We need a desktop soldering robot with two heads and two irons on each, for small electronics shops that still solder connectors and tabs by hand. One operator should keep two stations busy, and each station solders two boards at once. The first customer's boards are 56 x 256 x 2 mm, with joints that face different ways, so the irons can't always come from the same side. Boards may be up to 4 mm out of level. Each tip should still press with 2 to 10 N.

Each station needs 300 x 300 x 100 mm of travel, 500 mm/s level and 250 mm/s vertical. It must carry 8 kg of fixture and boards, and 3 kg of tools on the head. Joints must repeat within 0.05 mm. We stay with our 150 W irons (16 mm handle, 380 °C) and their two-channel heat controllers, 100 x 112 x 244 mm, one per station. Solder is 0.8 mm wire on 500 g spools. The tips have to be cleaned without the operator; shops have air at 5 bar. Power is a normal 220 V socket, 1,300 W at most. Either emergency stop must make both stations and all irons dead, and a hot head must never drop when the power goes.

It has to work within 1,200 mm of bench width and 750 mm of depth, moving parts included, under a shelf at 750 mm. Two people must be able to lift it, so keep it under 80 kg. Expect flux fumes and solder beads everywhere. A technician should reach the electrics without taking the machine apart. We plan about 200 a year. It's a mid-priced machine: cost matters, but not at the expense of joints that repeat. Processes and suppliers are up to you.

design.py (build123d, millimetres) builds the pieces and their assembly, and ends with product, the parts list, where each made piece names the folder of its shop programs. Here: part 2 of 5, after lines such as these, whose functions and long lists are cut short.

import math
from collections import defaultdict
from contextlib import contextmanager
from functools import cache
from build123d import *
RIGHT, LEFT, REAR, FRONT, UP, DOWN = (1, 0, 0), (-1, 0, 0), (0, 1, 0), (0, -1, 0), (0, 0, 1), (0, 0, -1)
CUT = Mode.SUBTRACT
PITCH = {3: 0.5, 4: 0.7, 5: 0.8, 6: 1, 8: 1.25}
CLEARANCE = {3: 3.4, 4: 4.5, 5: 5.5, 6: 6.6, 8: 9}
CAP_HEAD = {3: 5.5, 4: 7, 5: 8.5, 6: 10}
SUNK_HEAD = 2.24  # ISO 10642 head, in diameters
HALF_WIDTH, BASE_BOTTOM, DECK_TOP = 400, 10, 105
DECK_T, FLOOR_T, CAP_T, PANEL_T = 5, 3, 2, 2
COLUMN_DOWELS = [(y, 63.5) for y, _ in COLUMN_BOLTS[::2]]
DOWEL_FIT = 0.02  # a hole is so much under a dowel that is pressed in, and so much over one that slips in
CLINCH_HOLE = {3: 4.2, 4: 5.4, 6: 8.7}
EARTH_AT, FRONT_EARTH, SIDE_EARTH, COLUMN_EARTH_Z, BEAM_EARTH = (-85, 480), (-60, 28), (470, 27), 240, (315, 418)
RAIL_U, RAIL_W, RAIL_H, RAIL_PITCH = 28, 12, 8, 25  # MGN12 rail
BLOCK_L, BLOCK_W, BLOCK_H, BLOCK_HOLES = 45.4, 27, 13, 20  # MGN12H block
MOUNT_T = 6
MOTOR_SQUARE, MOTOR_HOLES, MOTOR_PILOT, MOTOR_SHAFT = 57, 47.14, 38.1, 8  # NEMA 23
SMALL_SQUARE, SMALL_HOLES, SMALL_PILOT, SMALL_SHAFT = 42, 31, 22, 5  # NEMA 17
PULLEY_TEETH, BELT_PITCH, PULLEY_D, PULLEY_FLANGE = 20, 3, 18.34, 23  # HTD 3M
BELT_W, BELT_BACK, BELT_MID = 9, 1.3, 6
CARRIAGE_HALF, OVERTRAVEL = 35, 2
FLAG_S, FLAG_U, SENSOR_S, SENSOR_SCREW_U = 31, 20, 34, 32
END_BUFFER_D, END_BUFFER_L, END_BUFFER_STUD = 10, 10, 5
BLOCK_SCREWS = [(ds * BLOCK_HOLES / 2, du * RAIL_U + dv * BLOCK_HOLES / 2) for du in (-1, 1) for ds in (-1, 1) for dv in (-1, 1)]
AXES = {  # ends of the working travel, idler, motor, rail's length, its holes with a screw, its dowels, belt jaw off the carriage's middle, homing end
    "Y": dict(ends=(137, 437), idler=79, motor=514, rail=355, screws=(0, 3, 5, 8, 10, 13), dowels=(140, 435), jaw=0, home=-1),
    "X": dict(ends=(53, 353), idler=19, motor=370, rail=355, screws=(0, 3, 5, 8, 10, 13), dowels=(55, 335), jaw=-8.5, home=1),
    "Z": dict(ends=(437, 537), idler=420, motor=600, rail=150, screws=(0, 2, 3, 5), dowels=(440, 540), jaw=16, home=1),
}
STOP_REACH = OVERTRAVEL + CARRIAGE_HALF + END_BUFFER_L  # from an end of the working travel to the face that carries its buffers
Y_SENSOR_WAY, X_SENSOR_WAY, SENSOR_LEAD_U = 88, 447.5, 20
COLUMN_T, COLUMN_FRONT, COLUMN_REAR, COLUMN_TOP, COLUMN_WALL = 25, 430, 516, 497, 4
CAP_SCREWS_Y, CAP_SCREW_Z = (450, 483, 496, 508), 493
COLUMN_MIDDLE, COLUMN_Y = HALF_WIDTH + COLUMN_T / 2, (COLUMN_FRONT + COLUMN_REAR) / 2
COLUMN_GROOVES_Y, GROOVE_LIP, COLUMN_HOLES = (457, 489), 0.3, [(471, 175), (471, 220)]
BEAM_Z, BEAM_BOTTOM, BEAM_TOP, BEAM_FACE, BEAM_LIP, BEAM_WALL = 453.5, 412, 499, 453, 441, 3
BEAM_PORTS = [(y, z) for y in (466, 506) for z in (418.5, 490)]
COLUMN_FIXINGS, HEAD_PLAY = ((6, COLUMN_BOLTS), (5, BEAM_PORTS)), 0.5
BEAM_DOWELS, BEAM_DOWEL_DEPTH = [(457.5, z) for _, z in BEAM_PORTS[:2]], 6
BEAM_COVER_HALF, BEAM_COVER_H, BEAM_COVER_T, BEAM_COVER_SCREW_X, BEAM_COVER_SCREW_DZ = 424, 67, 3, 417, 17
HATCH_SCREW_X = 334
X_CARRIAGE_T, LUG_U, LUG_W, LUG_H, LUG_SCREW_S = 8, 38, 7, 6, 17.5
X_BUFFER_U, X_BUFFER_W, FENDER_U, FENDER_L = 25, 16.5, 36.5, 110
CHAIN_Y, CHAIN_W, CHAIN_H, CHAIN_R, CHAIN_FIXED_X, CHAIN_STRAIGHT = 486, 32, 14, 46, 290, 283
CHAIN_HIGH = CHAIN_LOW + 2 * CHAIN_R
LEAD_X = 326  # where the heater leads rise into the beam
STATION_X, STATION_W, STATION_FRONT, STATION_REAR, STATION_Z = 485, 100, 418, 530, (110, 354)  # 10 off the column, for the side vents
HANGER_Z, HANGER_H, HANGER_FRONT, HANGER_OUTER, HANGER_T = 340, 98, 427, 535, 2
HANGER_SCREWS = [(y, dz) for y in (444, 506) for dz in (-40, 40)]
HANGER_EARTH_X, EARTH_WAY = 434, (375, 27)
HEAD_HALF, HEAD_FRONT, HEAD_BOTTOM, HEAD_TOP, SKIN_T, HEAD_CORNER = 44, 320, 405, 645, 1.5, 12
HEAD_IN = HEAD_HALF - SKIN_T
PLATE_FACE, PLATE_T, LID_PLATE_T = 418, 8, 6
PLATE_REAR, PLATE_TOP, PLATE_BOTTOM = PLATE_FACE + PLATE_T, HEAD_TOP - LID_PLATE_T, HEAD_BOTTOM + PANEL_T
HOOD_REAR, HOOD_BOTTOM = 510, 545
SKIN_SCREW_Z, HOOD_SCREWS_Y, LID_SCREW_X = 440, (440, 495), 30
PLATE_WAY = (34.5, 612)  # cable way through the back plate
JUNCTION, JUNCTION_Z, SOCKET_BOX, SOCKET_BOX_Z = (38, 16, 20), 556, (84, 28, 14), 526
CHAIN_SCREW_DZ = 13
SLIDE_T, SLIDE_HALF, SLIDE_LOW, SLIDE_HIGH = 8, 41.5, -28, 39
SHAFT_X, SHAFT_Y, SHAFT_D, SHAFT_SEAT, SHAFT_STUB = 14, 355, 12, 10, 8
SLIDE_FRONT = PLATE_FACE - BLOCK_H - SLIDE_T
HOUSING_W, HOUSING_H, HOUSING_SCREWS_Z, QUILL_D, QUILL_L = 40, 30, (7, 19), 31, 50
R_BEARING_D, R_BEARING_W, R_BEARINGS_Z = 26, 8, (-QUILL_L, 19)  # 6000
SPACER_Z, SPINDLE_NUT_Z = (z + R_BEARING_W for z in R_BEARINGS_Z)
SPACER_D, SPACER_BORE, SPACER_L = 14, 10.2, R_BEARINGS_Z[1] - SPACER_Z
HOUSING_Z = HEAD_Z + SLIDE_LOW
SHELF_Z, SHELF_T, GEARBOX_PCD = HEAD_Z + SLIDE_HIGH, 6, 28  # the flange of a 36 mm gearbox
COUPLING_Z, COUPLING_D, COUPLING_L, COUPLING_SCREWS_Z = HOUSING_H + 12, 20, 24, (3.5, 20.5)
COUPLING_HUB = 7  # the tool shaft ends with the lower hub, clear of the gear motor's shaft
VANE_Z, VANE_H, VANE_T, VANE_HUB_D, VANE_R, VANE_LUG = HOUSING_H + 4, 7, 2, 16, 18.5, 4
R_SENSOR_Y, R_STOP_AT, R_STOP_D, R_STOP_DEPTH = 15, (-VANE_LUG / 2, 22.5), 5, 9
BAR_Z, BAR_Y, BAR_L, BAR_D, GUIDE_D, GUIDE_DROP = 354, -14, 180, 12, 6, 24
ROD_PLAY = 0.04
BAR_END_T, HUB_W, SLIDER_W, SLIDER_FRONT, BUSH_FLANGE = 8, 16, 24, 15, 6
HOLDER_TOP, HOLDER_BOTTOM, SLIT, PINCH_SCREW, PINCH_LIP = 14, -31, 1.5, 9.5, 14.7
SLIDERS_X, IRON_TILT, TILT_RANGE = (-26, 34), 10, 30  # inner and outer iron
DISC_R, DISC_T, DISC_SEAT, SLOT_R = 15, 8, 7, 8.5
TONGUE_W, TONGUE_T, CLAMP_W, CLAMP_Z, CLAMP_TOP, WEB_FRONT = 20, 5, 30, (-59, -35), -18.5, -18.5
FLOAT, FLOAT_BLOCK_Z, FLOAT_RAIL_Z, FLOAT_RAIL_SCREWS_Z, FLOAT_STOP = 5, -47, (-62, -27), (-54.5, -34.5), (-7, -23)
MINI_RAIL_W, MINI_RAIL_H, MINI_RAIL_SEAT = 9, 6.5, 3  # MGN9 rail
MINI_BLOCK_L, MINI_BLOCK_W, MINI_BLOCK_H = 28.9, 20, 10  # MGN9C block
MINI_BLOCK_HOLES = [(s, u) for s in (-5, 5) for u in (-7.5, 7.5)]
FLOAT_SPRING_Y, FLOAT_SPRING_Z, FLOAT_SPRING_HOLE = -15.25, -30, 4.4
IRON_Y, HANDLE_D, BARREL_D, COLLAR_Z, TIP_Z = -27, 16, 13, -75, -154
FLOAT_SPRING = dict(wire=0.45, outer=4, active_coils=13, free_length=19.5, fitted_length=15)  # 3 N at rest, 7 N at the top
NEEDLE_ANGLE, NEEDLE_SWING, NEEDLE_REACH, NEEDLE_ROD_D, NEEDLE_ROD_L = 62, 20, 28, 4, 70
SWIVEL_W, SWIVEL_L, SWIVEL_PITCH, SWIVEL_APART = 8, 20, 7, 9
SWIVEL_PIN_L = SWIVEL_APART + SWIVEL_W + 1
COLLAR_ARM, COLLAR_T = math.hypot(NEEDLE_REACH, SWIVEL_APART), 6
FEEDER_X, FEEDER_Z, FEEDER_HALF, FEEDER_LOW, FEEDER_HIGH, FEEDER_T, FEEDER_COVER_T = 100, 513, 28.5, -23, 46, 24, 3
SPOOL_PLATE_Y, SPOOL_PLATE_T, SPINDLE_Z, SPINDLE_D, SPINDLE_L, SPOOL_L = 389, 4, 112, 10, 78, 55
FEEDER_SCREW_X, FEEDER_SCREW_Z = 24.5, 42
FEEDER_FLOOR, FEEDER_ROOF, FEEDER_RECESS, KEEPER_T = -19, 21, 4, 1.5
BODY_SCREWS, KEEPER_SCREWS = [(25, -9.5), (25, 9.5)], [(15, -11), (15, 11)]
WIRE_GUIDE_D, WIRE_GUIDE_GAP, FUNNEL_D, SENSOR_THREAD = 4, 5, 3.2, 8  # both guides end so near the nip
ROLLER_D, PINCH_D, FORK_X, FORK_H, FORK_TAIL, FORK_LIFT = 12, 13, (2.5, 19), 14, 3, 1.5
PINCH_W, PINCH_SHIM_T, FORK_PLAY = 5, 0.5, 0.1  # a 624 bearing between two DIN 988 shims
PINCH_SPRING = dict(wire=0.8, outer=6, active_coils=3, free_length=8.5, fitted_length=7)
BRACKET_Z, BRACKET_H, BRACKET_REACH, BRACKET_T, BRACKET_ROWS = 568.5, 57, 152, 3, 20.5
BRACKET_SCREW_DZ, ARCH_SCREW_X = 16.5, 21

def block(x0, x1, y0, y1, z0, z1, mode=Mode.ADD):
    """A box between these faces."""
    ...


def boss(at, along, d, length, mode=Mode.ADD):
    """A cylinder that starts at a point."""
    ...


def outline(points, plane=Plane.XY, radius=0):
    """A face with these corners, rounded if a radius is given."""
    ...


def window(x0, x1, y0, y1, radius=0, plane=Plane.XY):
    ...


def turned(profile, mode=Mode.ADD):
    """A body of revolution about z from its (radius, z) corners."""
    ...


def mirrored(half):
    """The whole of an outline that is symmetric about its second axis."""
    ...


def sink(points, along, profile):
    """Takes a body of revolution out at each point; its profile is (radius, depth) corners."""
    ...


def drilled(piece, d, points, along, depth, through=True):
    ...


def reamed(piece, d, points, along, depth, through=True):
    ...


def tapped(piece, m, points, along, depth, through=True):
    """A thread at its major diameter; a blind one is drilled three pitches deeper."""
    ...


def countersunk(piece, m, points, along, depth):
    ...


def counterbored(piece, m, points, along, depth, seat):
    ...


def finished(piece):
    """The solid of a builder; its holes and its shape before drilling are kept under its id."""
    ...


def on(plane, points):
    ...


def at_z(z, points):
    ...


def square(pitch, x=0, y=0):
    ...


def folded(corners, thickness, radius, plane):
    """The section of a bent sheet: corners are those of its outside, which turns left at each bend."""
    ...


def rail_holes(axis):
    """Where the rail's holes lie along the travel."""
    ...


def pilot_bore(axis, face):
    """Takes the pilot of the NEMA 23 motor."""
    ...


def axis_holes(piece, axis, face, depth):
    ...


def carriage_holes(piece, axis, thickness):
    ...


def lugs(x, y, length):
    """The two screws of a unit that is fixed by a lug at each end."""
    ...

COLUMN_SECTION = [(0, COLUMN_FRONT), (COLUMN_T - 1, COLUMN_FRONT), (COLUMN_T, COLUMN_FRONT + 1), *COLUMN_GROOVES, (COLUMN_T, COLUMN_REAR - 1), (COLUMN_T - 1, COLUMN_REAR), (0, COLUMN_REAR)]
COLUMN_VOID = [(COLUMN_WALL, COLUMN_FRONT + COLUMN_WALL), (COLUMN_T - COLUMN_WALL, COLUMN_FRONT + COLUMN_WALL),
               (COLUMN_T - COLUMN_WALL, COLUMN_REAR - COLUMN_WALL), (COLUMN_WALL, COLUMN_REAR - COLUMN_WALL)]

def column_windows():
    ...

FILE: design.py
def column(s):
    inner, outer, inward, outward = Plane.YZ, Plane.YZ.offset(s * COLUMN_T), (-s, 0, 0), (s, 0, 0)
    foot = Plane.XY.offset(BASE_BOTTOM)
    with BuildPart() as p:
        for section, mode in ((COLUMN_SECTION, Mode.ADD), (COLUMN_VOID, CUT)):
            extrude(outline([(s * x, y) for x, y in section], foot), COLUMN_TOP - BASE_BOTTOM, dir=UP, mode=mode)
        extrude(column_windows(), COLUMN_WALL, dir=outward, mode=CUT)
        for m, points in COLUMN_FIXINGS:  # the heads pass the outer wall and bear on the inner one
            drilled(p, CLEARANCE[m], on(inner, points), outward, COLUMN_WALL)
            drilled(p, CAP_HEAD[m] + HEAD_PLAY, on(outer, points), inward, COLUMN_WALL)
        drilled(p, CLEARANCE[3], on(outer, [(y, CAP_SCREW_Z) for y in CAP_SCREWS_Y] + COLUMN_HOLES), inward, COLUMN_WALL)
        reamed(p, 4 + DOWEL_FIT, on(inner, COLUMN_DOWELS + BEAM_DOWELS), outward, COLUMN_WALL)
        tapped(p, 4, on(inner, [(BEAM_FACE - X_BUFFER_W, BEAM_Z + k * X_BUFFER_U) for k in (-1, 1)]), outward, COLUMN_WALL)
        tapped(p, 4, [(s * COLUMN_T / 2, COLUMN_REAR, COLUMN_EARTH_Z)], FRONT, COLUMN_WALL)
        drilled(p, 8, on(inner, [(X_SENSOR_WAY, BEAM_Z + s * SENSOR_LEAD_U)]), outward, COLUMN_WALL)
        tapped(p, 4, on(outer, [(y, HANGER_Z + dz) for y, dz in HANGER_SCREWS]), inward, COLUMN_WALL)
        tapped(p, 4, [(s * (BEAM_COVER_SCREW_X - HALF_WIDTH), COLUMN_FRONT, BEAM_Z + k * BEAM_COVER_SCREW_DZ) for k in (-1, 1)], REAR, COLUMN_WALL)
    return finished(p)


@cache
def make_left_column():
    return column(-1)


@cache
def make_right_column():
    return column(1)


@cache
def make_column_cap():
    """Its rib is screwed to the column's outer wall, clear of the cables; turned round, it serves the other side."""
    x, y = COLUMN_T / 2, COLUMN_REAR - COLUMN_Y
    wall, rib = x - COLUMN_WALL, 7
    with BuildPart() as p:
        extrude(window(-x, x, -y, y, 1), BEAM_TOP - COLUMN_TOP, dir=UP)
        extrude(window(wall - rib, wall, COLUMN_WALL + 0.3 - y, y - COLUMN_WALL - 0.3, 1), 8, dir=DOWN)
        holes = sorted({k * (at - COLUMN_Y) for at in CAP_SCREWS_Y for k in (-1, 1)})
        tapped(p, 3, [(wall, dy, CAP_SCREW_Z - COLUMN_TOP) for dy in holes], LEFT, rib)
    return finished(p)


BEAM_SECTION = [(BEAM_FACE, BEAM_BOTTOM), (COLUMN_REAR, BEAM_BOTTOM), (COLUMN_REAR, BEAM_TOP), (BEAM_LIP, BEAM_TOP), (BEAM_LIP, BEAM_TOP - BEAM_WALL), (BEAM_FACE, BEAM_TOP - BEAM_WALL)]
BEAM_VOID = [(BEAM_FACE + MOUNT_T, 423.5), (471, 423.5), (471, BEAM_BOTTOM + BEAM_WALL), (501, BEAM_BOTTOM + BEAM_WALL), (501, 423.5), (COLUMN_REAR - BEAM_WALL, 423.5),
             (COLUMN_REAR - BEAM_WALL, 485), (501, 485), (501, BEAM_TOP - BEAM_WALL), (471, BEAM_TOP - BEAM_WALL), (471, 485), (BEAM_FACE + MOUNT_T, 485)]
HATCH_SCREWS = [(HATCH_SCREW_X, k * 20) for k in (-1, 1)]


def x_face(s):
    """The mounting face of an X axis; its travel counts outward from the middle."""
    return Plane(origin=(0, BEAM_FACE, BEAM_Z), x_dir=(s, 0, 0), z_dir=FRONT)


def hatch_windows():
    half, rear = MOTOR_SQUARE / 2 + 1, Plane.XZ.offset(-COLUMN_REAR)
    return [window(s * (AXES["X"]["motor"] - half), s * (HALF_WIDTH + 5), BEAM_Z - half, BEAM_Z + half, 4.5, rear) for s in (-1, 1)]


def chain_windows():
    return [window(s * (CHAIN_FIXED_X + 12), s * 362, CHAIN_Y - 14, CHAIN_Y + 14, 4.5, Plane.XY.offset(BEAM_TOP)) for s in (-1, 1)]


@cache
def make_beam():
    """A box with the rails on its front web; the X motors and the cables lie inside it."""
    with BuildPart() as p:
        extrude(outline(BEAM_SECTION, Plane.YZ), HALF_WIDTH, both=True)
        extrude(outline(BEAM_VOID, Plane.YZ), HALF_WIDTH, both=True, mode=CUT)
        extrude([pilot_bore("X", x_face(s)) for s in (-1, 1)], MOUNT_T, dir=REAR, mode=CUT)
        extrude(hatch_windows(), BEAM_WALL, dir=FRONT, mode=CUT)
        extrude(chain_windows(), BEAM_WALL, dir=DOWN, mode=CUT)
        for s in (-1, 1):
            axis_holes(p, "X", x_face(s), MOUNT_T)
            drilled(p, 20, [(s * LEAD_X, CHAIN_Y, BEAM_BOTTOM)], UP, BEAM_WALL)
            tapped(p, 5, on(Plane.YZ.offset(s * HALF_WIDTH), BEAM_PORTS), (-s, 0, 0), 14, through=False)
            reamed(p, 4 - DOWEL_FIT, on(Plane.YZ.offset(s * HALF_WIDTH), BEAM_DOWELS), (-s, 0, 0), BEAM_DOWEL_DEPTH + 1, through=False)
            tapped(p, 3, [(s * x, COLUMN_REAR, BEAM_Z + dz) for x, dz in HATCH_SCREWS], FRONT, BEAM_WALL)
            tapped(p, 3, [(s * (CHAIN_FIXED_X + 5), CHAIN_Y + k * (CHAIN_W / 2 + 4), BEAM_TOP) for k in (-1, 1)], DOWN, 8, through=False)
        tapped(p, 4, [(0, BEAM_FACE, BEAM_Z + k * BEAM_COVER_SCREW_DZ) for k in (-1, 1)], REAR, MOUNT_T)
        tapped(p, 4, [(BEAM_EARTH[0], COLUMN_REAR, BEAM_EARTH[1])], FRONT, 7, through=False)
    return finished(p)


@cache
def make_motor_hatch():
    """Closes the opening through which an X motor goes in."""
    with BuildPart() as p:
        extrude(window(HATCH_SCREW_X - 7, HALF_WIDTH - 0.5, -34, 34, 2), PANEL_T, dir=UP)
        drilled(p, CLEARANCE[3], at_z(PANEL_T, HATCH_SCREWS), DOWN, PANEL_T)
    return finished(p)


BEAM_COVER_SECTION = [(0, -BEAM_COVER_H / 2), (0, BEAM_COVER_H / 2), (-1.2, BEAM_COVER_H / 2), (-BEAM_COVER_T, BEAM_COVER_H / 2 - 5), (-BEAM_COVER_T, 5 - BEAM_COVER_H / 2), (-1.2, -BEAM_COVER_H / 2)]
BEAM_COVER_SCREWS = [(x, k * BEAM_COVER_SCREW_DZ) for x in (-BEAM_COVER_SCREW_X, 0, BEAM_COVER_SCREW_X) for k in (-1, 1)]


@cache
def make_beam_cover():
    with BuildPart() as p:
        extrude(outline(BEAM_COVER_SECTION, Plane.YZ), BEAM_COVER_HALF, both=True)
        drilled(p, CLEARANCE[4], [(x, -BEAM_COVER_T, z) for x, z in BEAM_COVER_SCREWS], REAR, BEAM_COVER_T)
    return finished(p)


@cache
def make_cover_post():
    """Holds the middle of the beam cover, and the inner buffers of both carriages."""
    half, high, depth = AXES["X"]["ends"][0] - STOP_REACH, X_BUFFER_U + END_BUFFER_D / 2, BEAM_FACE - COLUMN_FRONT
    with BuildPart() as p:
        block(-half, half, 0, depth, -high, high)
        drilled(p, CLEARANCE[4], [(0, 0, k * BEAM_COVER_SCREW_DZ) for k in (-1, 1)], REAR, depth)
        tapped(p, 4, [(half, depth - X_BUFFER_W, k * X_BUFFER_U) for k in (-1, 1)], LEFT, 2 * half)
    return finished(p)


LUG_SCREWS = [(ks * LUG_SCREW_S, ku * LUG_U) for ks in (-1, 1) for ku in (-1, 1)]
SHAFT_RELIEF_W = BLOCK_H + 3


def shaft_relief():
    """The groove by which the carriage passes over the motor's shaft."""
    return window(5, CARRIAGE_HALF + 7, -6.5, 6.5, 5.5)


@cache
def make_x_carriage():
    """Runs behind the beam cover; four lugs reach round the cover to the head."""
    top, edge = BLOCK_H + X_CARRIAGE_T, LUG_U + LUG_W / 2
    with BuildPart() as p:
        block(-CARRIAGE_HALF, CARRIAGE_HALF, -edge, edge, BLOCK_H, top)
        for s, u in LUG_SCREWS:
            block(math.copysign(LUG_SCREW_S - 4, s), math.copysign(CARRIAGE_HALF, s), u - LUG_W / 2, u + LUG_W / 2, top, top + LUG_H)
        extrude(shaft_relief(), SHAFT_RELIEF_W, dir=UP, mode=CUT)
        carriage_holes(p, "X", X_CARRIAGE_T)
        counterbored(p, 3, at_z(top, BLOCK_SCREWS), DOWN, X_CARRIAGE_T, 3)
        tapped(p, 4, at_z(top + LUG_H, LUG_SCREWS), DOWN, LUG_H + X_CARRIAGE_T)
        tapped(p, 4, [(-CARRIAGE_HALF, k * FENDER_U, top - X_CARRIAGE_T / 2) for k in (-1, 1)], RIGHT, 9.5, through=False)
    return finished(p)


@cache
def make_hanger():
    """Reaches from the outside of a column round behind the heat controller."""
    side_x, rear_y = HALF_WIDTH + COLUMN_T, STATION_REAR + HANGER_T
    with BuildPart() as p:
        extrude(folded([(HANGER_OUTER, rear_y), (side_x, rear_y), (side_x, HANGER_FRONT)], HANGER_T, HANGER_T, Plane.XY), HANGER_H / 2, both=True)
        with BuildSketch(Plane.YZ.offset(side_x)):
            for z in (-40, 40):
                with Locations((447, z), (495, z)):
                    SlotOverall(30, CLEARANCE[4])
        extrude(amount=HANGER_T, mode=CUT)
        with BuildSketch(Plane.XZ.offset(-rear_y)):
            with Locations((STATION_X, 0)):
                with GridLocations(35, 40, 3, 3):
                    SlotOverall(19, CLEARANCE[4])
                with GridLocations(0, 40, 1, 2):
                    RectangleRounded(90, 22, 3)
        extrude(amount=HANGER_T, mode=CUT)
        reamed(p, 4, [(HANGER_EARTH_X, rear_y, 0)], FRONT, HANGER_T)
    return finished(p)


# ---------------------------------------------------------------- heads

Z_FACE = Plane(origin=(0, PLATE_FACE, 0), x_dir=UP, z_dir=FRONT)
SKIN_SCREW_Y = PLATE_FACE + PLATE_T / 2
HEAD_FLOOR_SCREWS = [(k * RAIL_U, SKIN_SCREW_Y) for k in (-1, 1)]
SKIN_SCREWS_Z = (SKIN_SCREW_Z, BRACKET_Z - BRACKET_SCREW_DZ, BRACKET_Z + BRACKET_SCREW_DZ)


@cache
def make_back_plate():
    """Carries the Z axis in front, its motor behind and the covers on its edges."""
    rear, half = Plane.XZ.offset(-PLATE_REAR), MOTOR_SQUARE / 2 + 0.5
    with BuildPart() as p:
        block(-HEAD_IN, HEAD_IN, PLATE_FACE, PLATE_REAR, PLATE_BOTTOM, PLATE_TOP)
        extrude(window(-half, half, AXES["Z"]["motor"] - half, AXES["Z"]["motor"] + half, 4.5, rear), PLATE_T - MOUNT_T, dir=FRONT, mode=CUT)
        extrude(pilot_bore("Z", Z_FACE), MOUNT_T, dir=REAR, mode=CUT)
        axis_holes(p, "Z", Z_FACE, PLATE_T)
        countersunk(p, 4, [(s, PLATE_FACE, BEAM_Z + u) for s, u in LUG_SCREWS], REAR, PLATE_T)
        drilled(p, 9, [(k * PLATE_WAY[0], PLATE_FACE, PLATE_WAY[1]) for k in (-1, 1)], REAR, PLATE_T)
        tapped(p, 3, [(x, PLATE_FACE, z) for x, z in lugs(0, JUNCTION_Z, JUNCTION[0]) + lugs(0, SOCKET_BOX_Z, SOCKET_BOX[0])], REAR, PLATE_T)
        for k in (-1, 1):
            tapped(p, 4, [(k * HEAD_IN, SKIN_SCREW_Y, z) for z in SKIN_SCREWS_Z], (-k, 0, 0), 8, through=False)
        tapped(p, 4, [(k * LID_SCREW_X, SKIN_SCREW_Y, PLATE_TOP) for k in (-1, 1)], DOWN, 8, through=False)
        tapped(p, 3, at_z(PLATE_BOTTOM, HEAD_FLOOR_SCREWS), UP, 8, through=False)
    return finished(p)


@cache
def make_head_cover():
    with BuildPart() as p:
        corners = [(-HEAD_HALF, PLATE_REAR + 0.5), (-HEAD_HALF, HEAD_FRONT), (HEAD_HALF, HEAD_FRONT), (HEAD_HALF, PLATE_REAR + 0.5)]
        extrude(folded(corners, SKIN_T, HEAD_CORNER, Plane.XY.offset(HEAD_BOTTOM)), HEAD_TOP - HEAD_BOTTOM, dir=UP)
        with BuildSketch(Plane.YZ):  # open slots let it slide out from under the feeders' brackets
            with Locations(*[(SKIN_SCREW_Y + 5, z) for z in SKIN_SCREWS_Z[1:]]):
                SlotCenterToCenter(10, CLEARANCE[4])
        extrude(amount=HEAD_HALF, both=True, mode=CUT)
        for k in (-1, 1):
            drilled(p, CLEARANCE[4], [(k * HEAD_HALF, SKIN_SCREW_Y, SKIN_SCREW_Z)], (-k, 0, 0), SKIN_T)
    return finished(p)


HOOD_SCREW_Z = HEAD_TOP - LID_PLATE_T / 2
CHAIN_SCREWS = [(CHAIN_Y + k * 9, CHAIN_HIGH + CHAIN_SCREW_DZ) for k in (-1, 1)]


@cache
def make_motor_hood():
    """Covers the Z motor above the beam; the drag chain ends on its inner side."""
    with BuildPart() as p:
        corners = [(HEAD_HALF, PLATE_REAR + 1), (HEAD_HALF, HOOD_REAR), (-HEAD_HALF, HOOD_REAR), (-HEAD_HALF, PLATE_REAR + 1)]
        extrude(folded(corners, SKIN_T, SKIN_T, Plane.XY.offset(HOOD_BOTTOM)), HEAD_TOP - HOOD_BOTTOM, dir=UP)
        extrude(window(CHAIN_Y - 14, CHAIN_Y + 14, CHAIN_HIGH - 8, CHAIN_HIGH + 8, 3, Plane.YZ), HEAD_HALF, both=True, mode=CUT)
        with BuildSketch(Plane.YZ):
            with Locations((450, 610)), GridLocations(0, 10, 1, 3):
                SlotOverall(28, 4)
        extrude(amount=HEAD_HALF, both=True, mode=CUT)
        for k in (-1, 1):
            drilled(p, CLEARANCE[3], [(k * HEAD_HALF, y, HOOD_SCREW_Z) for y in HOOD_SCREWS_Y], (-k, 0, 0), SKIN_T)
            reamed(p, CLINCH_HOLE[3], on(Plane.YZ.offset(k * HEAD_HALF), CHAIN_SCREWS), (-k, 0, 0), SKIN_T)
    return finished(p)


HEAD_PLAN_HALF = HEAD_IN - 0.1


def head_plan(rear):
    """What fits inside the head cover."""
    with BuildSketch(mode=Mode.PRIVATE) as plan:
        add(window(-HEAD_PLAN_HALF, HEAD_PLAN_HALF, HEAD_FRONT + SKIN_T + 0.2, rear))
        fillet(plan.vertices().group_by(Axis.Y)[0], HEAD_CORNER)
        fillet(plan.vertices().group_by(Axis.Y)[-1], 2)
    return plan.sketch


@cache
def make_head_floor():
    """Keeps fumes and fingers from the Z axis; turned over, it serves the other head."""
    with BuildPart() as p:
        extrude(head_plan(PLATE_REAR), PANEL_T / 2, both=True)
        drilled(p, QUILL_D + 1.5, [(SHAFT_X, SHAFT_Y, PANEL_T / 2)], DOWN, PANEL_T)
        drilled(p, CLEARANCE[3], at_z(PANEL_T / 2, HEAD_FLOOR_SCREWS), DOWN, PANEL_T)
    return finished(p)


@cache
def make_head_lid():
    with BuildPart() as p:
        extrude(head_plan(HOOD_REAR - SKIN_T - 0.2), LID_PLATE_T, dir=UP)
        countersunk(p, 4, [(k * LID_SCREW_X, SKIN_SCREW_Y, LID_PLATE_T) for k in (-1, 1)], DOWN, LID_PLATE_T)
        for k in (-1, 1):
            tapped(p, 3, [(k * HEAD_PLAN_HALF, y, LID_PLATE_T / 2) for y in HOOD_SCREWS_Y], (-k, 0, 0), 8, through=False)
    return finished(p)


SLIDE_HOLES_U = (-2 * SHAFT_X, 0, 2 * SHAFT_X)
SLIDE_SCREWS = [(s, u) for s, u in BLOCK_SCREWS if s > 0 or abs(u) > RAIL_U]  # three to a block: the fourth would lie under the spindle housing


@cache
def make_z_slide():
    """Drilled for the spindle to either side of its middle, so that it serves both heads."""
    top = BLOCK_H + SLIDE_T
    with BuildPart() as p:
        block(SLIDE_LOW, SLIDE_HIGH, -SLIDE_HALF, SLIDE_HALF, BLOCK_H, top)
        carriage_holes(p, "Z", SLIDE_T)
        counterbored(p, 3, at_z(top, SLIDE_SCREWS), DOWN, SLIDE_T, 3)
        countersunk(p, 4, [(SLIDE_LOW + dz, u, BLOCK_H) for dz in HOUSING_SCREWS_Z for u in SLIDE_HOLES_U], UP, SLIDE_T)
        tapped(p, 4, [(SLIDE_HIGH, u, BLOCK_H + SLIDE_T / 2) for u in SLIDE_HOLES_U], LEFT, 10, through=False)
    return finished(p)


HOUSING_BACK, HOUSING_SEAT, HOUSING_LIP = SLIDE_FRONT - SHAFT_Y, R_BEARING_D - 0.02, 22


@cache
def make_spindle_housing():
    """A 6000 bearing sits in an N7 seat at each end; the quill sets them far apart and near the tips."""
    r, lip, low, h = HOUSING_SEAT / 2, HOUSING_LIP / 2, -QUILL_L, HOUSING_H
    with BuildPart() as p:
        extrude(window(-HOUSING_W / 2, HOUSING_W / 2, -HOUSING_W / 2, HOUSING_BACK, 2), h, dir=UP)
        boss((0, 0, 0), DOWN, QUILL_D, QUILL_L)
        turned([(0, low), (r + 0.3, low), (r, low + 0.3), (r, SPACER_Z), (lip, SPACER_Z), (lip, R_BEARINGS_Z[1]), (r, R_BEARINGS_Z[1]), (r, h - 0.3), (r + 0.3, h), (0, h)], CUT)
        tapped(p, 4, [(k * SHAFT_X, HOUSING_BACK, z) for k in (-1, 1) for z in HOUSING_SCREWS_Z], FRONT, 10, through=False)
        tapped(p, 3, [(k * (SENSOR_SCREW_U - FLAG_U), R_SENSOR_Y, h) for k in (-1, 1)], DOWN, 6, through=False)
        reamed(p, R_STOP_D - DOWEL_FIT, [(*R_STOP_AT, h)], DOWN, R_STOP_DEPTH + 1, through=False)
    return finished(p)


@cache
def make_bearing_spacer():
    """Takes the nut's force between the inner rings; it is faced to suit, so that the bearings are left without play."""
    with BuildPart() as p:
        turned([(SPACER_BORE / 2, 0), (SPACER_D / 2, 0), (SPACER_D / 2, SPACER_L), (SPACER_BORE / 2, SPACER_L)])
    return finished(p)


GEARBOX_HOLES = square(GEARBOX_PCD / math.sqrt(2))


@cache
def make_motor_shelf():
    with BuildPart() as p:
        extrude(window(-SMALL_SQUARE / 2, SMALL_SQUARE / 2, -SMALL_SQUARE / 2, HOUSING_BACK + SLIDE_T, 2), SHELF_T, dir=UP)
        reamed(p, SMALL_PILOT, [(0, 0, SHELF_T)], DOWN, SHELF_T)
        drilled(p, CLEARANCE[3], at_z(SHELF_T, GEARBOX_HOLES), DOWN, SHELF_T)
        drilled(p, CLEARANCE[4], [(k * SHAFT_X, HOUSING_BACK + SLIDE_T / 2, SHELF_T) for k in (-1, 1)], DOWN, SHELF_T)
    return finished(p)


SHAFT_LOW, SHAFT_HIGH, HUB_FLAT, STUB_FLAT = BAR_Z - 12 - HOUSING_Z, COUPLING_Z + COUPLING_HUB, SHAFT_D / 2 - 1, SHAFT_STUB / 2 - 0.5
SHAFT_FLATS = [(SHAFT_LOW + 2, SHAFT_LOW + 24, REAR, HUB_FLAT), (VANE_Z + 1, SHAFT_HIGH, LEFT, STUB_FLAT)]  # from, to, side, off the axis
SHAFT_PROFILE = [(0, SHAFT_LOW), (SHAFT_D / 2 - 0.5, SHAFT_LOW), ((SHAFT_D - ROD_PLAY) / 2, SHAFT_LOW + 0.5), ((SHAFT_D - ROD_PLAY) / 2, R_BEARINGS_Z[0]), (SHAFT_SEAT / 2, R_BEARINGS_Z[0]), (SHAFT_SEAT / 2, VANE_Z - 1),
                 (SHAFT_STUB / 2 - 0.01, VANE_Z), (SHAFT_STUB / 2 - 0.01, SHAFT_HIGH - 0.5), (SHAFT_STUB / 2 - 0.5, SHAFT_HIGH), (0, SHAFT_HIGH)]


@cache
def make_tool_shaft():
    """Its shoulder bears on the lower bearing; an M10 x 0.75 nut above the upper one clamps both inner rings and their spacer."""
    with BuildPart() as p:
        turned(SHAFT_PROFILE)
        for z0, z1, side, off in SHAFT_FLATS:
            with Locations(Vector(side) * (off + SHAFT_D / 2) + (0, 0, (z0 + z1) / 2)):
                Box(SHAFT_D, SHAFT_D, z1 - z0, mode=CUT)
    return finished(p)


@cache
def make_home_vane():
    """Its half disc covers the sensor for one sign of R only, which tells the way home; its lug meets a pin 3 degrees past each end of the range."""
    hub = VANE_HUB_D / 2
    with BuildPart() as p:
        with BuildSketch(Plane.XY.offset(VANE_H)) as plan:
            Circle(VANE_R)
            add(window(-VANE_R, 0, -VANE_R, VANE_R), mode=CUT)
            Circle(hub)
            add(window(0, VANE_LUG, -R_STOP_AT[1] - 3, 0))
            fillet([v for v in plan.vertices() if 0.1 - VANE_R < v.Y < hub + 0.1 and v.X > -0.1 and abs(v.Y) > 1], 3.2)
        extrude(amount=-VANE_T)
        boss((0, 0, 0), UP, VANE_HUB_D, VANE_H)
        reamed(p, SHAFT_STUB, [(0, 0, 0)], UP, VANE_H)
        tapped(p, 4, [(-hub, 0, VANE_H / 2)], RIGHT, hub - 2.5)
    return finished(p)


# ---------------------------------------------------------------- crossbar and iron holders

def pinch_holes(piece, y):
    """The screw that draws a slit shut."""
    counterbored(piece, 4, [(0, y, HOLDER_TOP)], DOWN, HOLDER_TOP - SLIT / 2, 4)
    tapped(piece, 4, [(0, y, -SLIT / 2)], DOWN, 8, through=False)


HUB_SCREWS_Z = (-5, 7)


@cache
def make_hub():
    """Hangs the crossbar on the tool shaft: set screws bear on the shaft's flat, and a slit clamps the upper rod."""
    front, rear = BAR_Y - PINCH_LIP, 12
    with BuildPart() as p:
        block(-HUB_W / 2, HUB_W / 2, front, rear, HOLDER_BOTTOM, HOLDER_TOP)
        reamed(p, BAR_D, [(HUB_W / 2, BAR_Y, 0)], LEFT, HUB_W)
        reamed(p, GUIDE_D, [(HUB_W / 2, BAR_Y, -GUIDE_DROP)], LEFT, HUB_W)
        reamed(p, SHAFT_D, [(0, 0, HOLDER_TOP)], DOWN, HOLDER_TOP - HOLDER_BOTTOM)
        tapped(p, 5, [(0, rear, z) for z in HUB_SCREWS_Z], FRONT, rear - 4)
        pinch_holes(p, BAR_Y - PINCH_SCREW)
        block(-HUB_W, HUB_W, front, BAR_Y, -SLIT / 2, SLIT / 2, CUT)
    return finished(p)


def rod_profile(d, length):
    """A rod ground under its size, chamfered at both ends."""
    r = (d - ROD_PLAY) / 2
    return [(0, 0), (r - 0.4, 0), (r, 0.4), (r, length - 0.4), (r - 0.4, length), (0, length)]


def rod(d, length):
    with BuildPart() as p:
        turned(rod_profile(d, length))
    return finished(p)


@cache
def make_cross_rod():
    return rod(BAR_D, BAR_L)


@cache
def make_guide_rod():
    return rod(GUIDE_D, BAR_L)


BAR_END_HALF = 10


@cache
def make_bar_end():
    with BuildPart() as p:
        extrude(window(-BAR_END_HALF, BAR_END_HALF, HOLDER_BOTTOM + 1, 11, 2, Plane.YZ), BAR_END_T / 2, both=True)
        for d, z in ((BAR_D, 0), (GUIDE_D, -GUIDE_DROP)):
            reamed(p, d, [(BAR_END_T / 2, 0, z)], LEFT, BAR_END_T)
            tapped(p, 3, [(0, -BAR_END_HALF, z)], REAR, BAR_END_HALF - d / 2 + 1)
    return finished(p)


BUSH_D = 9


@cache
def make_slider():
    """Clamps on the upper rod; the lower rod, in its bush, keeps it from turning."""
    rear = PINCH_LIP
    with BuildPart() as p:
        side = outline([(-SLIDER_FRONT, HOLDER_TOP), (-SLIDER_FRONT, HOLDER_BOTTOM - 1), (8, HOLDER_BOTTOM - 1), (8, -20), (rear, -14), (rear, HOLDER_TOP)], Plane.YZ)
        extrude(side.fillet_2d(7, [v for v in side.vertices() if v.Z == -20]), SLIDER_W / 2, both=True)
        reamed(p, BAR_D, [(SLIDER_W / 2, 0, 0)], LEFT, SLIDER_W)
        reamed(p, BUSH_D, [(SLIDER_W / 2, 0, -GUIDE_DROP)], LEFT, SLIDER_W)
        tapped(p, 4, [(0, -SLIDER_FRONT, 0)], REAR, SLIDER_FRONT - BAR_D / 2 + 1)
        tapped(p, 3, [(k * SLOT_R, -SLIDER_FRONT, 0) for k in (-1, 1)], REAR, SLIDER_FRONT - BAR_D / 2 + 1)
        pinch_holes(p, PINCH_SCREW)
        block(-SLIDER_W, SLIDER_W, 0, rear, -SLIT / 2, SLIT / 2, CUT)
    return finished(p)

BUSH_PROFILE = [(GUIDE_D / 2, -BUSH_FLANGE), (6, -BUSH_FLANGE), (6.5, 0.5 - BUSH_FLANGE), (6.5, 0), (BUSH_D / 2 + 0.015, 0), (BUSH_D / 2 + 0.015, 11.5),
                (BUSH_D / 2 - 0.4, 12), (GUIDE_D / 2, 12)]


@cache
def make_slider_bush():
    with BuildPart() as p:
        turned(BUSH_PROFILE)
    return finished(p)


@cache
def make_tilt_arm():
    """Turns about its middle screw; two screws in curved slots lock it. Its tongue carries the rail of the float, and its boss the spring."""
    half, slot_w, (low, ledge), stop_z = TONGUE_W / 2, 3.2, FLOAT_RAIL_Z, FLOAT_STOP[1] - 1.5
    sweep_angle = 2 * (TILT_RANGE - math.degrees((slot_w - 3) / 2 / SLOT_R))
    with BuildPart() as p:
        with BuildSketch(Plane.XZ) as face:
            Circle(DISC_R)
            add(window(-half, half, low, 0))
            fillet([v for v in face.vertices() if low < v.Y < 0], 4.2)
        extrude(amount=DISC_T)
        block(-half, half, -TONGUE_T, -DISC_T, low, ledge, CUT)
        notches = [window(k * (half - 5.5), k * DISC_R, stop_z, stop_z + FLOAT + 4, 2.2, Plane.XZ.offset(TONGUE_T)) for k in (-1, 1)]
        extrude(notches, DISC_T, dir=FRONT, mode=CUT)  # the stop screws of the clamp run here
        block(-4, 4, 0, WEB_FRONT, ledge + FLOAT, -13)
        boss((0, -DISC_SEAT, 0), FRONT, 24, DISC_T, CUT)
        with BuildSketch(Plane.XZ):
            for middle in (0, 180):
                SlotArc(Edge.make_circle(SLOT_R, start_angle=middle - sweep_angle / 2, end_angle=middle + sweep_angle / 2), slot_w)
        extrude(amount=DISC_SEAT, mode=CUT)
        drilled(p, 4.3, [(0, -DISC_SEAT, 0)], REAR, DISC_SEAT)
        tapped(p, 3, [(0, -TONGUE_T, z) for z in FLOAT_RAIL_SCREWS_Z], REAR, TONGUE_T)
        drilled(p, FLOAT_SPRING_HOLE, [(0, FLOAT_SPRING_Y, ledge + FLOAT)], UP, FLOAT_SPRING_Z + FLOAT_SPRING["fitted_length"] - ledge - FLOAT, through=False)
    return finished(p)


CLAMP_GAP, CAP_FRONT, CAP_SEAT, CLAMP_SCREW_X = 0.4, IRON_Y - 11, 3, 11
WEB_BACK, WEB_SEAT, LIP_BACK = -TONGUE_T - MINI_BLOCK_H, -17.2, -TONGUE_T - MINI_RAIL_H - 0.5


@cache
def make_iron_clamp():
    """Floats on a preloaded ball guide, so that both tips seat on the work with the spring's force at any tilt; its cheeks cover the guide."""
    half, face, lip = CLAMP_W / 2, IRON_Y + CLAMP_GAP, FLOAT_RAIL_Z[1]
    with BuildPart() as p:
        block(-half, half, -CLAMP_GAP, WEB_FRONT, CLAMP_Z[0], CLAMP_TOP)
        block(-half, half, WEB_FRONT, face, *CLAMP_Z)
        block(-TONGUE_W / 2 - 0.5, TONGUE_W / 2 + 0.5, 0, WEB_BACK, CLAMP_Z[0], CLAMP_TOP, CUT)
        extrude(window(-8, 8, lip, 0, 3.2, Plane.XZ), -WEB_FRONT, dir=FRONT, mode=CUT)
        block(-4, 4, LIP_BACK, WEB_BACK, lip - 5, lip)  # seats the spring
        counterbored(p, 3, [(u, face, FLOAT_BLOCK_Z + s) for s, u in MINI_BLOCK_HOLES], REAR, WEB_BACK - face, WEB_SEAT - face)
        tapped(p, 3, [(k * CLAMP_SCREW_X, face, FLOAT_BLOCK_Z) for k in (-1, 1)], REAR, 7, through=False)
        drilled(p, FLOAT_SPRING_HOLE, [(0, FLOAT_SPRING_Y, lip)], DOWN, lip - FLOAT_SPRING_Z, through=False)
        for k in (-1, 1):
            tapped(p, 3, [(k * half, *FLOAT_STOP)], (-k, 0, 0), half - TONGUE_W / 2)
        boss((0, IRON_Y, CLAMP_Z[0]), UP, HANDLE_D, CLAMP_Z[1] - CLAMP_Z[0], CUT)
    return finished(p)


@cache
def make_clamp_cap():
    with BuildPart() as p:
        block(-CLAMP_W / 2, CLAMP_W / 2, IRON_Y - CLAMP_GAP, CAP_FRONT, *CLAMP_Z)
        boss((0, IRON_Y, CLAMP_Z[0]), UP, HANDLE_D, CLAMP_Z[1] - CLAMP_Z[0], CUT)
        counterbored(p, 3, [(k * CLAMP_SCREW_X, CAP_FRONT, FLOAT_BLOCK_Z) for k in (-1, 1)], REAR, IRON_Y - CLAMP_GAP - CAP_FRONT, CAP_SEAT)
    return finished(p)


def spring(size):
    with BuildPart() as p:
        r, length = size["outer"] / 2, size["fitted_length"]
        turned([(r - size["wire"], 0), (r, 0), (r, length), (r - size["wire"], length)])
    return finished(p)


@cache
def make_float_spring():
    return spring(FLOAT_SPRING)


@cache
def make_needle_collar():
    back, end = BARREL_D / 2 + 4.5, COLLAR_ARM + 6.5
    with BuildPart() as p:
        with BuildSketch() as plan:
            Circle(BARREL_D / 2 + 2.5)
            add(window(-back, end, -4, 4))
            fillet([v for v in plan.vertices() if 1 - back < v.X < end - 1 and abs(v.Y) > 1], 3.5)
        extrude(amount=COLLAR_T / 2, both=True)
        reamed(p, BARREL_D, [(0, 0, COLLAR_T / 2)], DOWN, COLLAR_T)
        reamed(p, NEEDLE_ROD_D, [(COLLAR_ARM, 0, COLLAR_T / 2)], DOWN, COLLAR_T)
        tapped(p, 3, [(-back, 0, 0)], RIGHT, 5.5)
        tapped(p, 3, [(end, 0, 0)], LEFT, 5.5)
    return finished(p)


@cache
def make_needle_rod():
    return rod(NEEDLE_ROD_D, NEEDLE_ROD_L)


@cache
def make_swivel_pin():
    return rod(NEEDLE_ROD_D, SWIVEL_PIN_L)


@cache
def make_swivel():
    """Holds two rods square to each other, each by a screw from its end."""
    half = SWIVEL_W / 2
    with BuildPart() as p:
        block(-SWIVEL_L / 2, SWIVEL_L / 2, -half, half, -half, half)
        reamed(p, NEEDLE_ROD_D, [(-SWIVEL_PITCH / 2, 0, half)], DOWN, SWIVEL_W)
        reamed(p, NEEDLE_ROD_D, [(SWIVEL_PITCH / 2, -half, 0)], REAR, SWIVEL_W)
        for k in (-1, 1):
            tapped(p, 3, [(k * SWIVEL_L / 2, 0, 0)], (-k, 0, 0), 5.5)
    return finished(p)


# ---------------------------------------------------------------- wire feeders

@cache
def make_feeder_bracket():
    face_y = SPOOL_PLATE_Y + SPOOL_PLATE_T
    with BuildPart() as p:
        corners = [(HEAD_HALF, PLATE_REAR + 3), (HEAD_HALF, face_y), (BRACKET_REACH, face_y)]
        extrude(folded(corners, BRACKET_T, BRACKET_T, Plane.XY), BRACKET_H / 2, both=True)
        with BuildSketch(Plane.XZ.offset(-face_y)):
            for x0, x1 in ((58, 84), (90, 125), (131, 148)):
                with Locations(((x0 + x1) / 2, 0)), GridLocations(0, BRACKET_ROWS, 1, 3):
                    SlotOverall(x1 - x0, CLEARANCE[3])
        extrude(amount=-BRACKET_T, mode=CUT)
        drilled(p, CLEARANCE[4], [(HEAD_HALF, SKIN_SCREW_Y, k * BRACKET_SCREW_DZ) for k in (-1, 1)], RIGHT, BRACKET_T)
    return finished(p)


ARCH_SCREWS = [(k * ARCH_SCREW_X, BRACKET_Z - FEEDER_Z + dz) for k in (-1, 1) for dz in (0, BRACKET_ROWS)]
FEEDER_SCREWS = [(k * FEEDER_SCREW_X, FEEDER_SCREW_Z) for k in (-1, 1)]


@cache
def make_spool_plate():
    """The back of the feeder, with the spool's spindle in its arch; turned over, it serves the other side."""
    face = Plane.XZ.offset(SPOOL_PLATE_T / 2)
    with BuildPart() as p:
        with BuildSketch(Plane.XZ):
            add(window(-FEEDER_HALF, FEEDER_HALF, FEEDER_LOW, SPINDLE_Z))
            with Locations((0, SPINDLE_Z)):
                Circle(FEEDER_HALF)
            with Locations((0, 73)):
                RectangleRounded(26, 46, 3, mode=CUT)
        extrude(amount=SPOOL_PLATE_T / 2, both=True)
        drilled(p, SMALL_PILOT + 0.3, on(face, [(-ROLLER_D / 2, 0)]), REAR, SPOOL_PLATE_T)
        drilled(p, CLEARANCE[3], on(face, square(SMALL_HOLES, -ROLLER_D / 2) + BODY_SCREWS), REAR, SPOOL_PLATE_T)
        drilled(p, CLEARANCE[5], on(face, [(0, SPINDLE_Z)]), REAR, SPOOL_PLATE_T)
        tapped(p, 3, on(face, ARCH_SCREWS), REAR, SPOOL_PLATE_T)
    return finished(p)


def feeder_recess(k):
    """In each face: behind for the heads of the motor's screws, in front for the keeper."""
    return window(4 - FEEDER_HALF, FEEDER_HALF - 7, FEEDER_FLOOR, FEEDER_ROOF, 3.1, Plane.XZ.offset(-k * FEEDER_T / 2))


FORK_SLOT_END = FORK_X[1] + FORK_TAIL + FORK_LIFT


def feeder_room():
    """For the rollers, with a slot that guides the pinch fork."""
    x, guide = FEEDER_HALF - 4, FORK_H / 2 + 0.1
    room = outline([(-x, FEEDER_FLOOR), (6, FEEDER_FLOOR), (6, -guide), (FORK_SLOT_END, -guide), (FORK_SLOT_END, guide), (6, guide), (6, FEEDER_ROOF), (-x, FEEDER_ROOF)], Plane.XZ)
    return room.fillet_2d(3.1, [v for v in room.vertices() if abs(v.X) > 10 or abs(v.Z) > 10])


@cache
def make_feeder_body():
    """A frame round the rollers; turned over, it serves the other side."""
    half = FEEDER_T / 2
    with BuildPart() as p:
        extrude(window(-FEEDER_HALF, FEEDER_HALF, FEEDER_LOW, FEEDER_HIGH, 1, Plane.XZ), half, both=True)
        extrude(feeder_room(), half, both=True, mode=CUT)
        for k in (-1, 1):
            extrude(feeder_recess(k), FEEDER_RECESS, dir=(0, -k, 0), mode=CUT)
        for k in (-1, 1):
            tapped(p, 3, [(sx, k * half, z) for sx, z in FEEDER_SCREWS + BODY_SCREWS], (0, -k, 0), 8, through=False)
        tapped(p, 3, [(sx, FEEDER_RECESS - half, z) for sx, z in KEEPER_SCREWS], REAR, FEEDER_T - 2 * FEEDER_RECESS)
        tapped(p, 6, [(FEEDER_HALF, 0, 0)], LEFT, FEEDER_HALF - FORK_SLOT_END)
        reamed(p, 6, [(0, 0, FEEDER_LOW)], UP, FEEDER_FLOOR - FEEDER_LOW)
        tapped(p, 6, [(0, 0, FEEDER_HIGH)], DOWN, SENSOR_THREAD, through=False)
        reamed(p, WIRE_GUIDE_D, [(0, 0, FEEDER_HIGH)], DOWN, FEEDER_HIGH - FEEDER_ROOF)
    return finished(p)


@cache
def make_fork_keeper():
    """Keeps the pinch fork and its spring in the body while the cover is off."""
    x, z = KEEPER_SCREWS[1]
    with BuildPart() as p:
        extrude(window(x - 5, x + 5, -z - 5, z + 5, 2), KEEPER_T, dir=UP)
        drilled(p, CLEARANCE[3], at_z(KEEPER_T, KEEPER_SCREWS), DOWN, KEEPER_T)
    return finished(p)


@cache
def make_feeder_cover():
    with BuildPart() as p:
        extrude(window(-FEEDER_HALF, FEEDER_HALF, FEEDER_LOW, FEEDER_HIGH + 2, 1), FEEDER_COVER_T, dir=UP)
        extrude(window(-15, 15, -6.5, 6.5, 2), FEEDER_COVER_T, dir=UP, mode=CUT)
        countersunk(p, 3, at_z(FEEDER_COVER_T, FEEDER_SCREWS), DOWN, FEEDER_COVER_T)
    return finished(p)


ROLLER_SCREW_Z = -6.5
ROLLER_PROFILE = [(SMALL_SHAFT / 2, -10), (ROLLER_D / 2, -10), (ROLLER_D / 2, 3.7), (ROLLER_D / 2 - 0.3, 4), (SMALL_SHAFT / 2, 4)]


@cache
def make_feed_roller():
    """Its knurl bites the wire, which the noses of inlet and outlet keep in the middle."""
    with BuildPart() as p:
        turned(ROLLER_PROFILE)
        tapped(p, 3, [(0, ROLLER_D / 2, ROLLER_SCREW_Z)], FRONT, ROLLER_D / 2 - 1.5)
    return finished(p)


SPRING_SEAT, FORK_Y = FORK_X[1] - 3, (FEEDER_RECESS + 0.1 - FEEDER_T / 2, FEEDER_T / 2 - 0.15)


@cache
def make_pinch_fork():
    """Carries the 624 bearing that presses the wire on the roller. Its cheeks back the inner ring through a shim each, so that the force that presses the pin in goes straight to the anvil."""
    cheek = PINCH_W / 2 + PINCH_SHIM_T + FORK_PLAY / 2
    with BuildPart() as p:
        block(*FORK_X, *FORK_Y, -FORK_H / 2, FORK_H / 2)
        extrude(window(-5, PINCH_D + 1.5, -cheek, cheek, 2.2), FORK_H / 2, both=True, mode=CUT)
        boss((FORK_X[1], 0, 0), RIGHT, 8.5, FORK_TAIL)
        reamed(p, 3.98, [(PINCH_D / 2, FORK_Y[0], 0)], REAR, FORK_Y[1] - FORK_Y[0])
        drilled(p, 6.5, [(FORK_X[1] + FORK_TAIL, 0, 0)], LEFT, FORK_X[1] + FORK_TAIL - SPRING_SEAT, through=False)
    return finished(p)


@cache
def make_pinch_spring():
    return spring(PINCH_SPRING)


KNOB_THREAD = 11.5
KNOB_PROFILE = [(0, -8), (6, -8), (6.5, -7.5), (6.5, -0.5), (6, 0), (2.3, 0), (2.3, 2), (3, 2), (3, KNOB_THREAD - 0.5), (2.5, KNOB_THREAD), (0, KNOB_THREAD)]


@cache
def make_pressure_knob():
    """An M6 thumb screw that sets the pinch spring."""
    with BuildPart() as p:
        turned(KNOB_PROFILE)
    return finished(p)


def funnel(bore, z):
    """The corners of a 60 degree mouth that opens upward."""
    return [(bore / 2, z - (FUNNEL_D - bore) / 2 / math.tan(math.radians(30))), (FUNNEL_D / 2, z)]


OUTLET_L, TUBE_FITTING_L, OUTLET_NOSE = 12, 12, -WIRE_GUIDE_GAP - FEEDER_LOW
OUTLET_PROFILE = [*funnel(2, OUTLET_NOSE), (2, OUTLET_NOSE), (2, 5), (2.7, 4.5), (3.015, 4), (3.015, 0), (4, 0), (4, 0.5 - OUTLET_L), (3.5, -OUTLET_L), (1, -OUTLET_L)]
INLET_BORE, INLET_SEAT, INLET_R = 1.5, FEEDER_HIGH - SENSOR_THREAD - 3 * PITCH[6], WIRE_GUIDE_D / 2 + 0.012
INLET_PROFILE = [(INLET_BORE / 2, WIRE_GUIDE_GAP), (1.3, WIRE_GUIDE_GAP), (1.8, WIRE_GUIDE_GAP + 1), (1.8, INLET_SEAT - 9), (INLET_R, INLET_SEAT - 8), (INLET_R, INLET_SEAT), (2.4, INLET_SEAT),
                 (2.4, INLET_SEAT + 3), *funnel(INLET_BORE, INLET_SEAT + 3)[::-1]]


@cache
def make_wire_inlet():
    """Leads the wire from the sensor straight down into the nip."""
    with BuildPart() as p:
        turned(INLET_PROFILE)
    return finished(p)


@cache
def make_wire_outlet():
    """The funnel in its nose takes the wire at the rollers; a push-in fitting in its foot grips the 4 mm feed tube."""
    with BuildPart() as p:
        turned(OUTLET_PROFILE)
        tapped(p, 5, [(0, 0, -OUTLET_L)], UP, 6, through=False)
    return finished(p)


SPINDLE_PROFILE = [(0, 0), (SPINDLE_D / 2, 0), (SPINDLE_D / 2, SPINDLE_L - 1.5), (SPINDLE_D / 2 - 1.5, SPINDLE_L), (0, SPINDLE_L)]


@cache
def make_spool_spindle():
    with BuildPart() as p:
        turned(SPINDLE_PROFILE)
        tapped(p, 5, [(0, 0, 0)], UP, 11, through=False)
    return finished(p)


SPOOL_COLLAR_D, SPOOL_COLLAR_L, SPOOL_COLLAR_BORE = 16, 10, 10.2


@cache
def make_spool_collar():
    r = SPOOL_COLLAR_D / 2
    with BuildPart() as p:
        turned([(SPOOL_COLLAR_BORE / 2, 0), (r - 0.5, 0), (r, 0.5), (r, SPOOL_COLLAR_L - 2), (r - 2, SPOOL_COLLAR_L), (SPOOL_COLLAR_BORE / 2, SPOOL_COLLAR_L)])
        tapped(p, 3, [(0, r, 4)], FRONT, r - 4)
    return finished(p)


# ---------------------------------------------------------------- standard parts

def hexagon(across_flats, z0, z1, mode=Mode.ADD):
    r = across_flats / math.sqrt(3)
    corners = [(r * math.cos(k * math.pi / 3), r * math.sin(k * math.pi / 3)) for k in range(6)]
    extrude(outline(corners, Plane.XY.offset(z0)), z1 - z0, dir=UP, mode=mode)


SCREW_STANDARDS = {"Cap": "ISO4762", "Sunk": "ISO10642", "Button": "ISO7380", "Set": "ISO4026"}


@cache
def make_screw(kind, m, length):
    r, key = m / 2, {3: 2.5, 4: 3, 5: 4, 6: 5}[m]
    heads = {"Cap": [(r, 0), (CAP_HEAD[m] / 2, 0), (CAP_HEAD[m] / 2, m)], "Sunk": [(r, r - SUNK_HEAD * r), (SUNK_HEAD * r, 0)],
             "Button": [(r, 0), (0.95 * m, 0), (0.95 * m, 0.1 * m), (0.75 * m, 0.35 * m), (0.42 * m, 0.55 * m)], "Set": [(r, 0)]}
    top = heads[kind][-1][1]
    with BuildPart() as p:
        turned([(0, -length), (r - 0.12 * m, -length), (r, 0.12 * m - length), *heads[kind], (0, top)])
        hexagon(key * {"Cap": 1, "Set": 0.6}.get(kind, 0.8), top - 0.45 * m, top, CUT)
    return p.part


@cache
def make_nut(m, across_flats, height):
    with BuildPart() as p:
        hexagon(across_flats, 0, height)
        boss((0, 0, 0), UP, m, height, CUT)
    return p.part


@cache
def make_ring(bore, outside, width):
    """A bearing ring, washer or standoff; with no bore, a pin or magnet."""
    with BuildPart() as p:
        turned([(bore / 2, 0), (outside / 2, 0), (outside / 2, width), (bore / 2, width)])
    return p.part


@cache
def make_dowel(d, length):
    r, lead = d / 2, 0.1 * d
    return make_round((0, 0), (r - lead, 0), (r, 1.5 * lead), (r, length - 1.5 * lead), (r - lead, length), (0, length))


@cache
def make_bearing_ring(bore, outside, width, outer):
    split, shield = (bore + 0.32 * (outside - bore)) / 2, (bore + 0.68 * (outside - bore)) / 2
    if not outer:
        return make_ring(bore, 2 * split, width)
    return make_round((split + 0.05, 0.3), (shield, 0.3), (shield, 0), (outside / 2, 0), (outside / 2, width), (shield, width), (shield, width - 0.3), (split + 0.05, width - 0.3))


@cache
def make_clinch_nut(m, body, height):
    return make_round((m / 2, -0.9), (CLINCH_HOLE[m] / 2, -0.9), (CLINCH_HOLE[m] / 2, 0), (body / 2, 0), (body / 2, height), (m / 2, height))


@cache
def make_round(*profile):
    with BuildPart() as p:
        turned(profile)
    return p.part


# ---------------------------------------------------------------- bought units

def profile_rail(width, height, ends, holes, seat):
    half = width / 2
    with BuildPart() as p:
        section = mirrored([(half, 0), (half, height - 3.5), (half - 1, height - 2.5), (half, height - 1.5), (half, height)])
        extrude(outline(section, Plane.YZ.offset(ends[0])), ends[1] - ends[0], dir=RIGHT)
        sink([(s, 0, height) for s in holes], DOWN, [(3, 0), (3, height - seat), (1.75, height - seat), (1.75, height)])
    return p.part


def rail_block(rail_w, rail_h, length, width, height, underside, holes, thread, gap):
    half = rail_w / 2 + gap
    with BuildPart() as p:
        section = mirrored([(half, rail_h + 0.3), (half, rail_h - 1.5), (half - 1, rail_h - 2.5), (half, rail_h - 3.5), (half, underside), (width / 2, underside), (width / 2, height)])
        extrude(outline(section, Plane.YZ), length / 2, both=True)
        sink(at_z(height, holes), DOWN, [(1.5, 0), (1.5, thread)])
    return p.part


@cache
def make_rail(axis):
    holes = [s - rail_holes(axis)[0] for s in rail_holes(axis)]
    end = (AXES[axis]["rail"] - holes[-1]) / 2
    return profile_rail(RAIL_W, RAIL_H, (-end, holes[-1] + end), holes, RAIL_H - 4.5)


@cache
def make_guide_block():
    return rail_block(RAIL_W, RAIL_H, BLOCK_L, BLOCK_W, BLOCK_H, 3, square(BLOCK_HOLES), 4, 0.05)


@cache
def make_float_rail():
    return profile_rail(MINI_RAIL_W, MINI_RAIL_H, FLOAT_RAIL_Z, FLOAT_RAIL_SCREWS_Z, MINI_RAIL_SEAT)


@cache
def make_float_block():
    return rail_block(MINI_RAIL_W, MINI_RAIL_H, MINI_BLOCK_L, MINI_BLOCK_W, MINI_BLOCK_H, 2, MINI_BLOCK_HOLES, 3.5, 0.02)


MOTOR_FLANGE, MOTOR_LENGTH, BRAKE_MOTOR_LENGTH, MOTOR_SHAFT_L = 5, 56, 80, 21


@cache
def make_axis_motor(length):
    half, relief = MOTOR_SQUARE / 2, MOTOR_HOLES / 2 - 4.5
    with BuildPart() as p:
        extrude(window(-half, half, -half, half, 5), MOTOR_FLANGE, dir=DOWN)
        body = mirrored([(relief, -half), (relief, -relief), (half, -relief), (half, relief), (relief, relief), (relief, half)])
        extrude(outline(body, radius=2), length, dir=DOWN)
        boss((0, 0, 0), UP, MOTOR_PILOT, 1.6)
        boss((0, 0, 1.6), DOWN, MOTOR_SHAFT + 0.1, 21.6, CUT)
        sink(at_z(0, square(MOTOR_HOLES)), DOWN, [(2.5, 0), (2.5, MOTOR_FLANGE)])
    return p.part


@cache
def make_motor_shaft(d, length):
    """With a flat for a set screw."""
    with BuildPart() as p:
        boss((0, 0, -19.9), UP, d, 19.9 + length)
        block(-d, d, d / 2 - 0.5, d, 2.1, length, CUT)
    return p.part


@cache
def make_small_motor(length, gearbox):
    """A 42 mm stepper, bare or behind a gearbox of that length."""
    half, shaft = SMALL_SQUARE / 2, SHAFT_STUB if gearbox else SMALL_SHAFT
    with BuildPart() as p:
        body = mirrored([(half - 4, -half), (half, 4 - half), (half, half - 4), (half - 4, half)])
        extrude(outline(body, Plane.XY.offset(-gearbox)), length, dir=DOWN)
        if gearbox:
            boss((0, 0, 0), DOWN, 36, gearbox)
        boss((0, 0, 0), UP, SMALL_PILOT - 0.03, 2)
        boss((0, 0, 2), DOWN, shaft + 0.1, 22, CUT)
        sink(at_z(0, GEARBOX_HOLES if gearbox else square(SMALL_HOLES)), DOWN, [(1.5, 0), (1.5, 5.5)])
    return p.part


@cache
def make_coupling():
    """Two hubs on a steel bellows, which is stiff in torsion and takes up the offset between gear motor and tool shaft."""
    r, bore, hub = COUPLING_D / 2, SHAFT_STUB / 2, COUPLING_HUB
    folds = [(r - (0.5 if z % 2 == 0 else 2.5), z) for z in range(hub, COUPLING_L - hub + 1)]
    with BuildPart() as p:
        turned([(bore, 0), (r, 0), (r, hub), *folds, (r, COUPLING_L - hub), (r, COUPLING_L), (bore, COUPLING_L), (bore, COUPLING_L - hub), (r - 3, COUPLING_L - hub), (r - 3, hub), (bore, hub)])
        sink([(-r, 0, z) for z in COUPLING_SCREWS_Z], RIGHT, [(1.5, 0), (1.5, r - 3)])
    return p.part


PULLEY_SCREW_W = -2


def toothed_wheel(bore):
    r, flange, low, high = PULLEY_D / 2, PULLEY_FLANGE / 2, BELT_MID - 4.8, BELT_MID + 4.8
    turned([(bore / 2, low - 1), (flange, low - 1), (flange, low), (r, low), (r, high), (flange, high), (flange, high + 1), (bore / 2, high + 1)])
    with Locations((0, 0, BELT_MID)), PolarLocations(r - 0.25, PULLEY_TEETH):
        Cylinder(0.95, high - low, mode=CUT)


@cache
def make_pulley():
    with BuildPart() as p:
        toothed_wheel(MOTOR_SHAFT)
        turned([(MOTOR_SHAFT / 2, -4.1), (8, -4.1), (8, 0.2), (MOTOR_SHAFT / 2, 0.2)])
        boss((0, 3, PULLEY_SCREW_W), REAR, 3, 6, CUT)
    return p.part


@cache
def make_idler():
    """The wheel with the outer rings of its two shielded bearings."""
    with BuildPart() as p:
        toothed_wheel(13.1)
        turned([(6.05, 4), (7, 4), (7, 8), (6.05, 8)])
    return p.part
